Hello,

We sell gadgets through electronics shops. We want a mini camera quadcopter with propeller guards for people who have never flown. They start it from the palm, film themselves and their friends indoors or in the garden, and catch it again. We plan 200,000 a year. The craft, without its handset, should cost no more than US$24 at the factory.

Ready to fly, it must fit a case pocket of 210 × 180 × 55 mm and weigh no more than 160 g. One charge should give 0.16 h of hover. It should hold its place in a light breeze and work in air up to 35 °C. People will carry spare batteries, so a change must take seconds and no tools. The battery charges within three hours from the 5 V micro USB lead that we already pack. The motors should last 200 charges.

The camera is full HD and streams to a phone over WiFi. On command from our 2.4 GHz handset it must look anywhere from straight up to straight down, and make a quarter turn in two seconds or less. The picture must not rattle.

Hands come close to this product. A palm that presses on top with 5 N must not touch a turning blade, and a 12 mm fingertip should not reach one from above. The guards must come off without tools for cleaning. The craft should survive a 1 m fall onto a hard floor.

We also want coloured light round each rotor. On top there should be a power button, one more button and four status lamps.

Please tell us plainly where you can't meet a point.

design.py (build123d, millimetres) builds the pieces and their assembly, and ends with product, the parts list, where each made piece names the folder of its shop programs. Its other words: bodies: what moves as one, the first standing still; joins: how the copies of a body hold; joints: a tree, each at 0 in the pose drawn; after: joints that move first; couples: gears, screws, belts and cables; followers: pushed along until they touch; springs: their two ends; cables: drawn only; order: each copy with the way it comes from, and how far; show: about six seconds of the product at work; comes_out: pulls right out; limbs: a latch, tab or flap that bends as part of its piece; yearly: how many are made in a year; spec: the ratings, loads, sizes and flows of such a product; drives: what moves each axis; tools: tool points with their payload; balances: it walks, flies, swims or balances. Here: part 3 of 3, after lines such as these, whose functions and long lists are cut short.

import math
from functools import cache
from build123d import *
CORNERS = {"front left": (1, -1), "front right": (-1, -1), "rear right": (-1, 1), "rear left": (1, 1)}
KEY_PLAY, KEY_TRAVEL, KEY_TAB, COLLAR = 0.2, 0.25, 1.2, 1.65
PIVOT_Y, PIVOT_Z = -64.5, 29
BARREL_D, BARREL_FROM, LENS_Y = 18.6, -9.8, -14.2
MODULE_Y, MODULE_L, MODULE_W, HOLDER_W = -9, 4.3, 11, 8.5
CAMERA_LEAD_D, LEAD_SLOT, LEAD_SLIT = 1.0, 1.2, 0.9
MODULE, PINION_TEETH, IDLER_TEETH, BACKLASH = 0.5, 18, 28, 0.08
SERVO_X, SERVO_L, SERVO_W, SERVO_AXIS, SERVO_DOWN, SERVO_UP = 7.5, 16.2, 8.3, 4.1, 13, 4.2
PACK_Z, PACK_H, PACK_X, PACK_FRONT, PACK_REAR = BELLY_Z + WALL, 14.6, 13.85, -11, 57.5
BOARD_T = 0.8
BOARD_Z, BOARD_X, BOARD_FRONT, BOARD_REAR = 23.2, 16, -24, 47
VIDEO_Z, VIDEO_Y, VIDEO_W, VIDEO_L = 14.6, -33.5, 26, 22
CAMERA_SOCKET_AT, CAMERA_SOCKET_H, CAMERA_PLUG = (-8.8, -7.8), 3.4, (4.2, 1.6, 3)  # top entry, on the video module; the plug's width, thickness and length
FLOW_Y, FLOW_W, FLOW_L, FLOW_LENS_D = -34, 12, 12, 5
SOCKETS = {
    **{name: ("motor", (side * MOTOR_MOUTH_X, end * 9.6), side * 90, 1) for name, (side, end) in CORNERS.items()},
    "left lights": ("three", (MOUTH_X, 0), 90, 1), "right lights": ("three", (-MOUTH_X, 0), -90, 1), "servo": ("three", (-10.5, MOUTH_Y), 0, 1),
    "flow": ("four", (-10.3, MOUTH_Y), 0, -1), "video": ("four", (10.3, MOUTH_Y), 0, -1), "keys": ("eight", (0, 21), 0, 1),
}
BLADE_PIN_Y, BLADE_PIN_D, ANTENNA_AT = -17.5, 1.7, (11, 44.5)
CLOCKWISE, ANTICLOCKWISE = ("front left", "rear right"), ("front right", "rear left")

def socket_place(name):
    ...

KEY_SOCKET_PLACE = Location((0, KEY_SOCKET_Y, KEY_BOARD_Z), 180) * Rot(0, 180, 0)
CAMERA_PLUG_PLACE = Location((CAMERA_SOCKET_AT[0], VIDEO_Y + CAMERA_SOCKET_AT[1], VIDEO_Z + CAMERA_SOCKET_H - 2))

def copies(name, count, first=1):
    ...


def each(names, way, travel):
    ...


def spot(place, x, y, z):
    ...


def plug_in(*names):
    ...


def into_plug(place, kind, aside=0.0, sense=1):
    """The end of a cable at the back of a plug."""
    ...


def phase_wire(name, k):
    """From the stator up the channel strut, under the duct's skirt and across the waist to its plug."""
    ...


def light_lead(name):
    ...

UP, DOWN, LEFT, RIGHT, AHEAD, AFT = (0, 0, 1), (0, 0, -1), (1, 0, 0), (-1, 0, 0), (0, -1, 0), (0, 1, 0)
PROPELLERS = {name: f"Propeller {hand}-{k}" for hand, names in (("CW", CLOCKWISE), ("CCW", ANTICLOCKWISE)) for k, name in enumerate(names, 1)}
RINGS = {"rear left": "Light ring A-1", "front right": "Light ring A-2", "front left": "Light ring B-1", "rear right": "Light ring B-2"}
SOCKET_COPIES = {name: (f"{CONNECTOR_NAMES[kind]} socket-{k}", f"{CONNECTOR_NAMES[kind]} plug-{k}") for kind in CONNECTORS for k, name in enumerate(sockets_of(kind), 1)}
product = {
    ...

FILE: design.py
    "couples": [
        {"follows": "idler", "drive": "camera tilt", "ratio": -PINION_TEETH / IDLER_TEETH, "between": ["Idler gear-1", "Camera gear-1"]},
        {"follows": "pinion", "drive": "idler", "ratio": -IDLER_TEETH / PINION_TEETH, "between": ["Servo pinion-1", "Idler gear-1"]},
    ],
    # A motor gives 1.06 mN m an ampere. In hover a rotor lifts 38 g at 13,650 rpm on 3.0 mN m and 3.1 A; at full throttle 57 g at 16,800 rpm on 4.6 mN m and 4.6 A.
    # That is 1.5 times the weight and about 10 minutes of hover, the ducts' gain not counted. The throttle is scaled to the cell's voltage, so a full cell drives no harder.
    # A motor's base reaches about 76 deg C in hover and 95 in a long climb, which the PC-ABS frame bears. The servo drives the head 1 to 1.
    # In hover the flight board stays under its chips' 85 deg C in air of up to 35.
    "drives": [
        *[{"joint": f"{name} rotor", "by": [f"Motor stator-{k}", f"Motor bell-{k}"], "rated": 0.0035, "peak": 0.0046, "speed": 16800 * 6} for k, name in enumerate(CORNERS, 1)],
        {"joint": "camera tilt", "by": ["Servo case-1", "Servo output-1"], "rated": 0.008, "peak": 0.02, "speed": 60},
    ],
    "tools": [{"on": "Camera front-1", "at": [0, PIVOT_Y + LENS_Y, PIVOT_Z], "payload_kg": 0}],
    "balances": True,
    # Rails
    #   VBAT 3.0 to 4.2 V: cell with its protection circuit, charge board, battery socket, blade block, planes of the flight board. Pulling the pack cuts everything.
    #     Cell and blades bear 20 A. The controller reads a shunt in the return and eases all four throttles at 19 A, before the cell's protection can cut.
    #   +2V8, 0.1 A: regulator on VBAT, ahead of the fuse, for controller, radio, gyroscope, barometer and speed controllers. They sleep until the power key is held for two seconds.
    #   VSW 4.0 V, 0.9 A: VBAT through a resettable fuse of 2 A, a load switch that the controller holds on, and a step-up converter. It feeds every plug but the motors',
    #     and stays steady while the cell sags. A fault on it leaves the craft flying.
    #   USB 5 V, 0.67 A: the charger in the pack, 2.9 hours, only while the cell's thermistor reads 3 to 44 deg C; a red and a green lamp show through the lid.
    # Loads
    #   Each motor: its own speed controller and three N and P pairs, sensing back EMF; three phase wires to its 5 A plug, each with 2.6 A rms in hover and 3.7 A in bursts.
    #     A blocked rotor gives no back EMF, and its controller shuts the bridge.
    #   Light strips, 0.08 A each: VSW and one data line that is pulled up to it, from a three-way plug on each side.
    #   Servo, 0.2 A: VSW and a pulse line, three-way plug. Video module, 0.3 A: VSW and a serial line, four-way plug; it feeds the camera through the camera plug.
    #   Flow sensor: VSW and a serial line, four-way plug. Keys and lamps of the key board: eight-way flat cable.
    "cables": [
        *[phase_wire(name, k) for name in CORNERS for k in (-1, 0, 1)],
        *[light_lead(name) for name in CORNERS],
        {"d": CAMERA_LEAD_D, "finish": "black rubber", "through": [  # a loop in the head spreads the twist over 35 mm
            ["head", [3.6, PIVOT_Y + MODULE_Y + MODULE_L, PIVOT_Z], AFT], ["head", [4, PIVOT_Y + 3, PIVOT_Z], AFT], ["head", [0.4, PIVOT_Y + 6.8, PIVOT_Z], RIGHT],
            ["head", [-3.3, PIVOT_Y + 3.4, PIVOT_Z], AHEAD], ["head", [-7, PIVOT_Y, PIVOT_Z], RIGHT], ["frame", [-12.3, PIVOT_Y, PIVOT_Z], RIGHT],
            ["frame", [-15.5, PIVOT_Y + 2.2, PIVOT_Z - 2.4], [0, 0.67, -0.74]], ["frame", [-13.8, -57, 23.2], [0.3, 1, -0.15]], ["frame", [-12.2, -51, 22.8], [0.3, 1, 0]],
            ["frame", [-10.1, -45, 22.7], [0.35, 1, 0]], ["frame", spot(CAMERA_PLUG_PLACE, 0, 0, CAMERA_PLUG[2]), DOWN]]},
        {"d": 1.0, "finish": "#8a3a22 rubber", "through": [
            ["frame", [SERVO_X - SERVO_DOWN, -37, PIVOT_Z - 1.5], RIGHT], ["frame", [-9.5, -41, 27.5], AHEAD], ["frame", [-10, -44.8, 31.3], UP], ["frame", [-10.5, -41, 35.1], AFT],
            ["frame", [-10.5, -32.5, 30.2], [0, 1, -1]], into_plug(socket_place("servo"), "three")]},
        {"d": 1.1, "finish": "red rubber", "through": [
            ["frame", [8.4, VIDEO_Y - 6, VIDEO_Z + 2.1], [0.1, 1, 0.3]], ["frame", [9.2, -33.5, 18.6], [0, 1, 0.2]], ["frame", [5.4, -29.7, 19.2], RIGHT], ["frame", [1.6, -33.5, 19.8], [0, -1, 0.15]],
            ["frame", [1.7, -38.5, 20.8], [0, -1, 0.15]], ["frame", [6, -42.8, 21.6], LEFT], ["frame", [10.3, -38.5, 21.7], AFT], into_plug(socket_place("video"), "four")]},
        {"d": 1.0, "finish": "#d8c030 rubber", "through": [
            ["frame", [0, FLOW_Y + FLOW_L / 2, PACK_Z + 3.7], AFT], ["frame", [0, -23, PACK_Z + 3.7], AFT], ["frame", [0, -19.4, 15.8], UP], ["frame", [0, -23, 19.4], AHEAD],
            ["frame", [0, -27, 19.6], AHEAD], ["frame", [-5.2, -32, 20.7], [-1, 0, 0.15]], ["frame", [-10.3, -27, 21.7], AFT], into_plug(socket_place("flow"), "four")]},
        {"d": 0.7, "finish": "grey rubber", "through": [  # comes creased in two folds, so that the shell lies beside the frame while it is plugged in, and it folds back as the shell closes
            into_plug(socket_place("keys"), "eight", sense=-1), ["frame", [0, 12, 26], AHEAD], ["frame", [0, -13, 26], AHEAD], ["frame", [0, -15.3, 28.3], UP], ["frame", [0, -13, 30.6], AFT],
            ["frame", [0, 14, 30.6], AFT], ["frame", [0, 16.3, 32.9], UP], ["frame", [0, 14, 35.2], AHEAD], ["frame", [0, -8.5, 35.2], AHEAD], into_plug(KEY_SOCKET_PLACE, "eight")]},
        {"d": 0.6, "finish": "white rubber", "through": [  # quarter-wave antenna
            ["frame", [*ANTENNA_AT, BOARD_Z + BOARD_T], UP], ["frame", [10.5, 48, 27.7], [-0.1, 1, 0]], ["frame", [9, 70, 26.6], [-0.05, 1, 0]]]},
    ],
    "order": [
        {"put": ["Lower frame-1"]},
        *each(copies("Light strip", 4), UP, 10),
        *[step for ring in RINGS.values() for step in each([ring], UP, 10)],
        *[step for k in range(1, 5) for step in each([f"Motor stator-{k}", f"Motor bell-{k}"], UP, 20)],
        *each(copies("Motor screw", 8), DOWN, 10),
        *each(["Flow sensor-1"], UP, 20), *each(["Video module-1"], UP, 15), *each(copies("Board screw", 2, 5), UP, 15),
        {"group": "flight board", "steps": [
            {"put": ["Flight board-1"]}, *each(["Blade block-1"], DOWN, 6), *each(["Barometer-1"], UP, 5), *each(["Barometer foam-1"], UP, 5),
            *[step for name, (socket, _) in SOCKET_COPIES.items() for step in each([socket], (0, 0, SOCKETS[name][3]), 5)]]},
        *each(["@flight board"], UP, 15), *each(copies("Board screw", 4), UP, 10),
        *plug_in(*CORNERS, "left lights", "right lights", "flow", "video"),
        {"group": "head", "steps": [
            {"put": ["Camera front-1"]}, *each(["Camera module-1"], AFT, 12), *each(["Lens window-1"], AHEAD, 4), *each(["Lens bezel-1"], AHEAD, 4), *each(["Camera back-1"], AFT, 8)]},
        {"group": "gimbal", "steps": [
            {"put": ["Nose liner-1"]}, *each(["@head"], DOWN, 24), *each(["Camera gear-1"], LEFT, 8), *each(["Cable trunnion-1"], RIGHT, 8), *each(["Tilt spring-1"], RIGHT, 5),
            *each(["Servo case-1", "Servo output-1"], RIGHT, 22), *each(copies("Servo screw", 2), RIGHT, 22),
            *each(["Idler gear-1"], LEFT, 6), *each(["Idler screw-1"], LEFT, 6), *each(["Servo pinion-1"], LEFT, 6)]},
        *each(["@gimbal"], UP, 25), *plug_in("servo"), *each(["Camera plug-1"], UP, 20),
        {"group": "key board", "steps": [
            {"put": ["Key board-1"]}, *[step for k in (1, 2) for step in each([f"Switch body-{k}", f"Switch button-{k}"], UP, 6)],
            *each(["Eight-way socket-2"], DOWN, 5), *each(["Eight-way plug-2"], AFT, 6)]},
        {"group": "shell", "steps": [
            {"put": ["Upper shell-1"]}, *each(["Icon panel-1"], UP, 5), *each(["Tail badge-1"], UP, 5), *each(["Panel key-1", "Power key-1"], DOWN, 32),
            *each(["@key board"], DOWN, 26), *each(copies("Board screw", 2, 7), DOWN, 25)]},
        *plug_in("keys"), *each(["@shell"], UP, 35), *each(copies("Nose screw", 2) + copies("Shell screw", 4), DOWN, 20),
        *each(list(PROPELLERS.values()), UP, 15), *each(copies("Guard", 2), UP, 15),
        {"group": "battery", "steps": [
            {"put": ["Charge board-1"]}, *each(["Battery socket-1", "USB socket-1"], UP, 5), *each(["Cell-1"], UP, 10), *each(["Battery case-1"], DOWN, 16), *each(["Battery lid-1"], UP, 6)]},
        *each(["@battery"], AFT, 86),
    ],
    "show": [
        {"move": {"power key": KEY_TRAVEL}, "seconds": 0.3}, {"move": {"power key": 0}, "light": True, "seconds": 0.3},
        *[{"move": {**{f"{name} rotor": turns * (-360 if name in CLOCKWISE else 360) for name in CORNERS}, "camera tilt": tilt}, "seconds": seconds, "steady": True}
          for turns, tilt, seconds in ((2, 0, 1), (7, 90, 1.5), (14, -60, 2), (18, 0, 1.2))],
    ],
    "spec": {"size": [185, 157, 49], "grams": 152, "volts": 3.7, "watts": 33.4, "run_hours": 0.16},
}
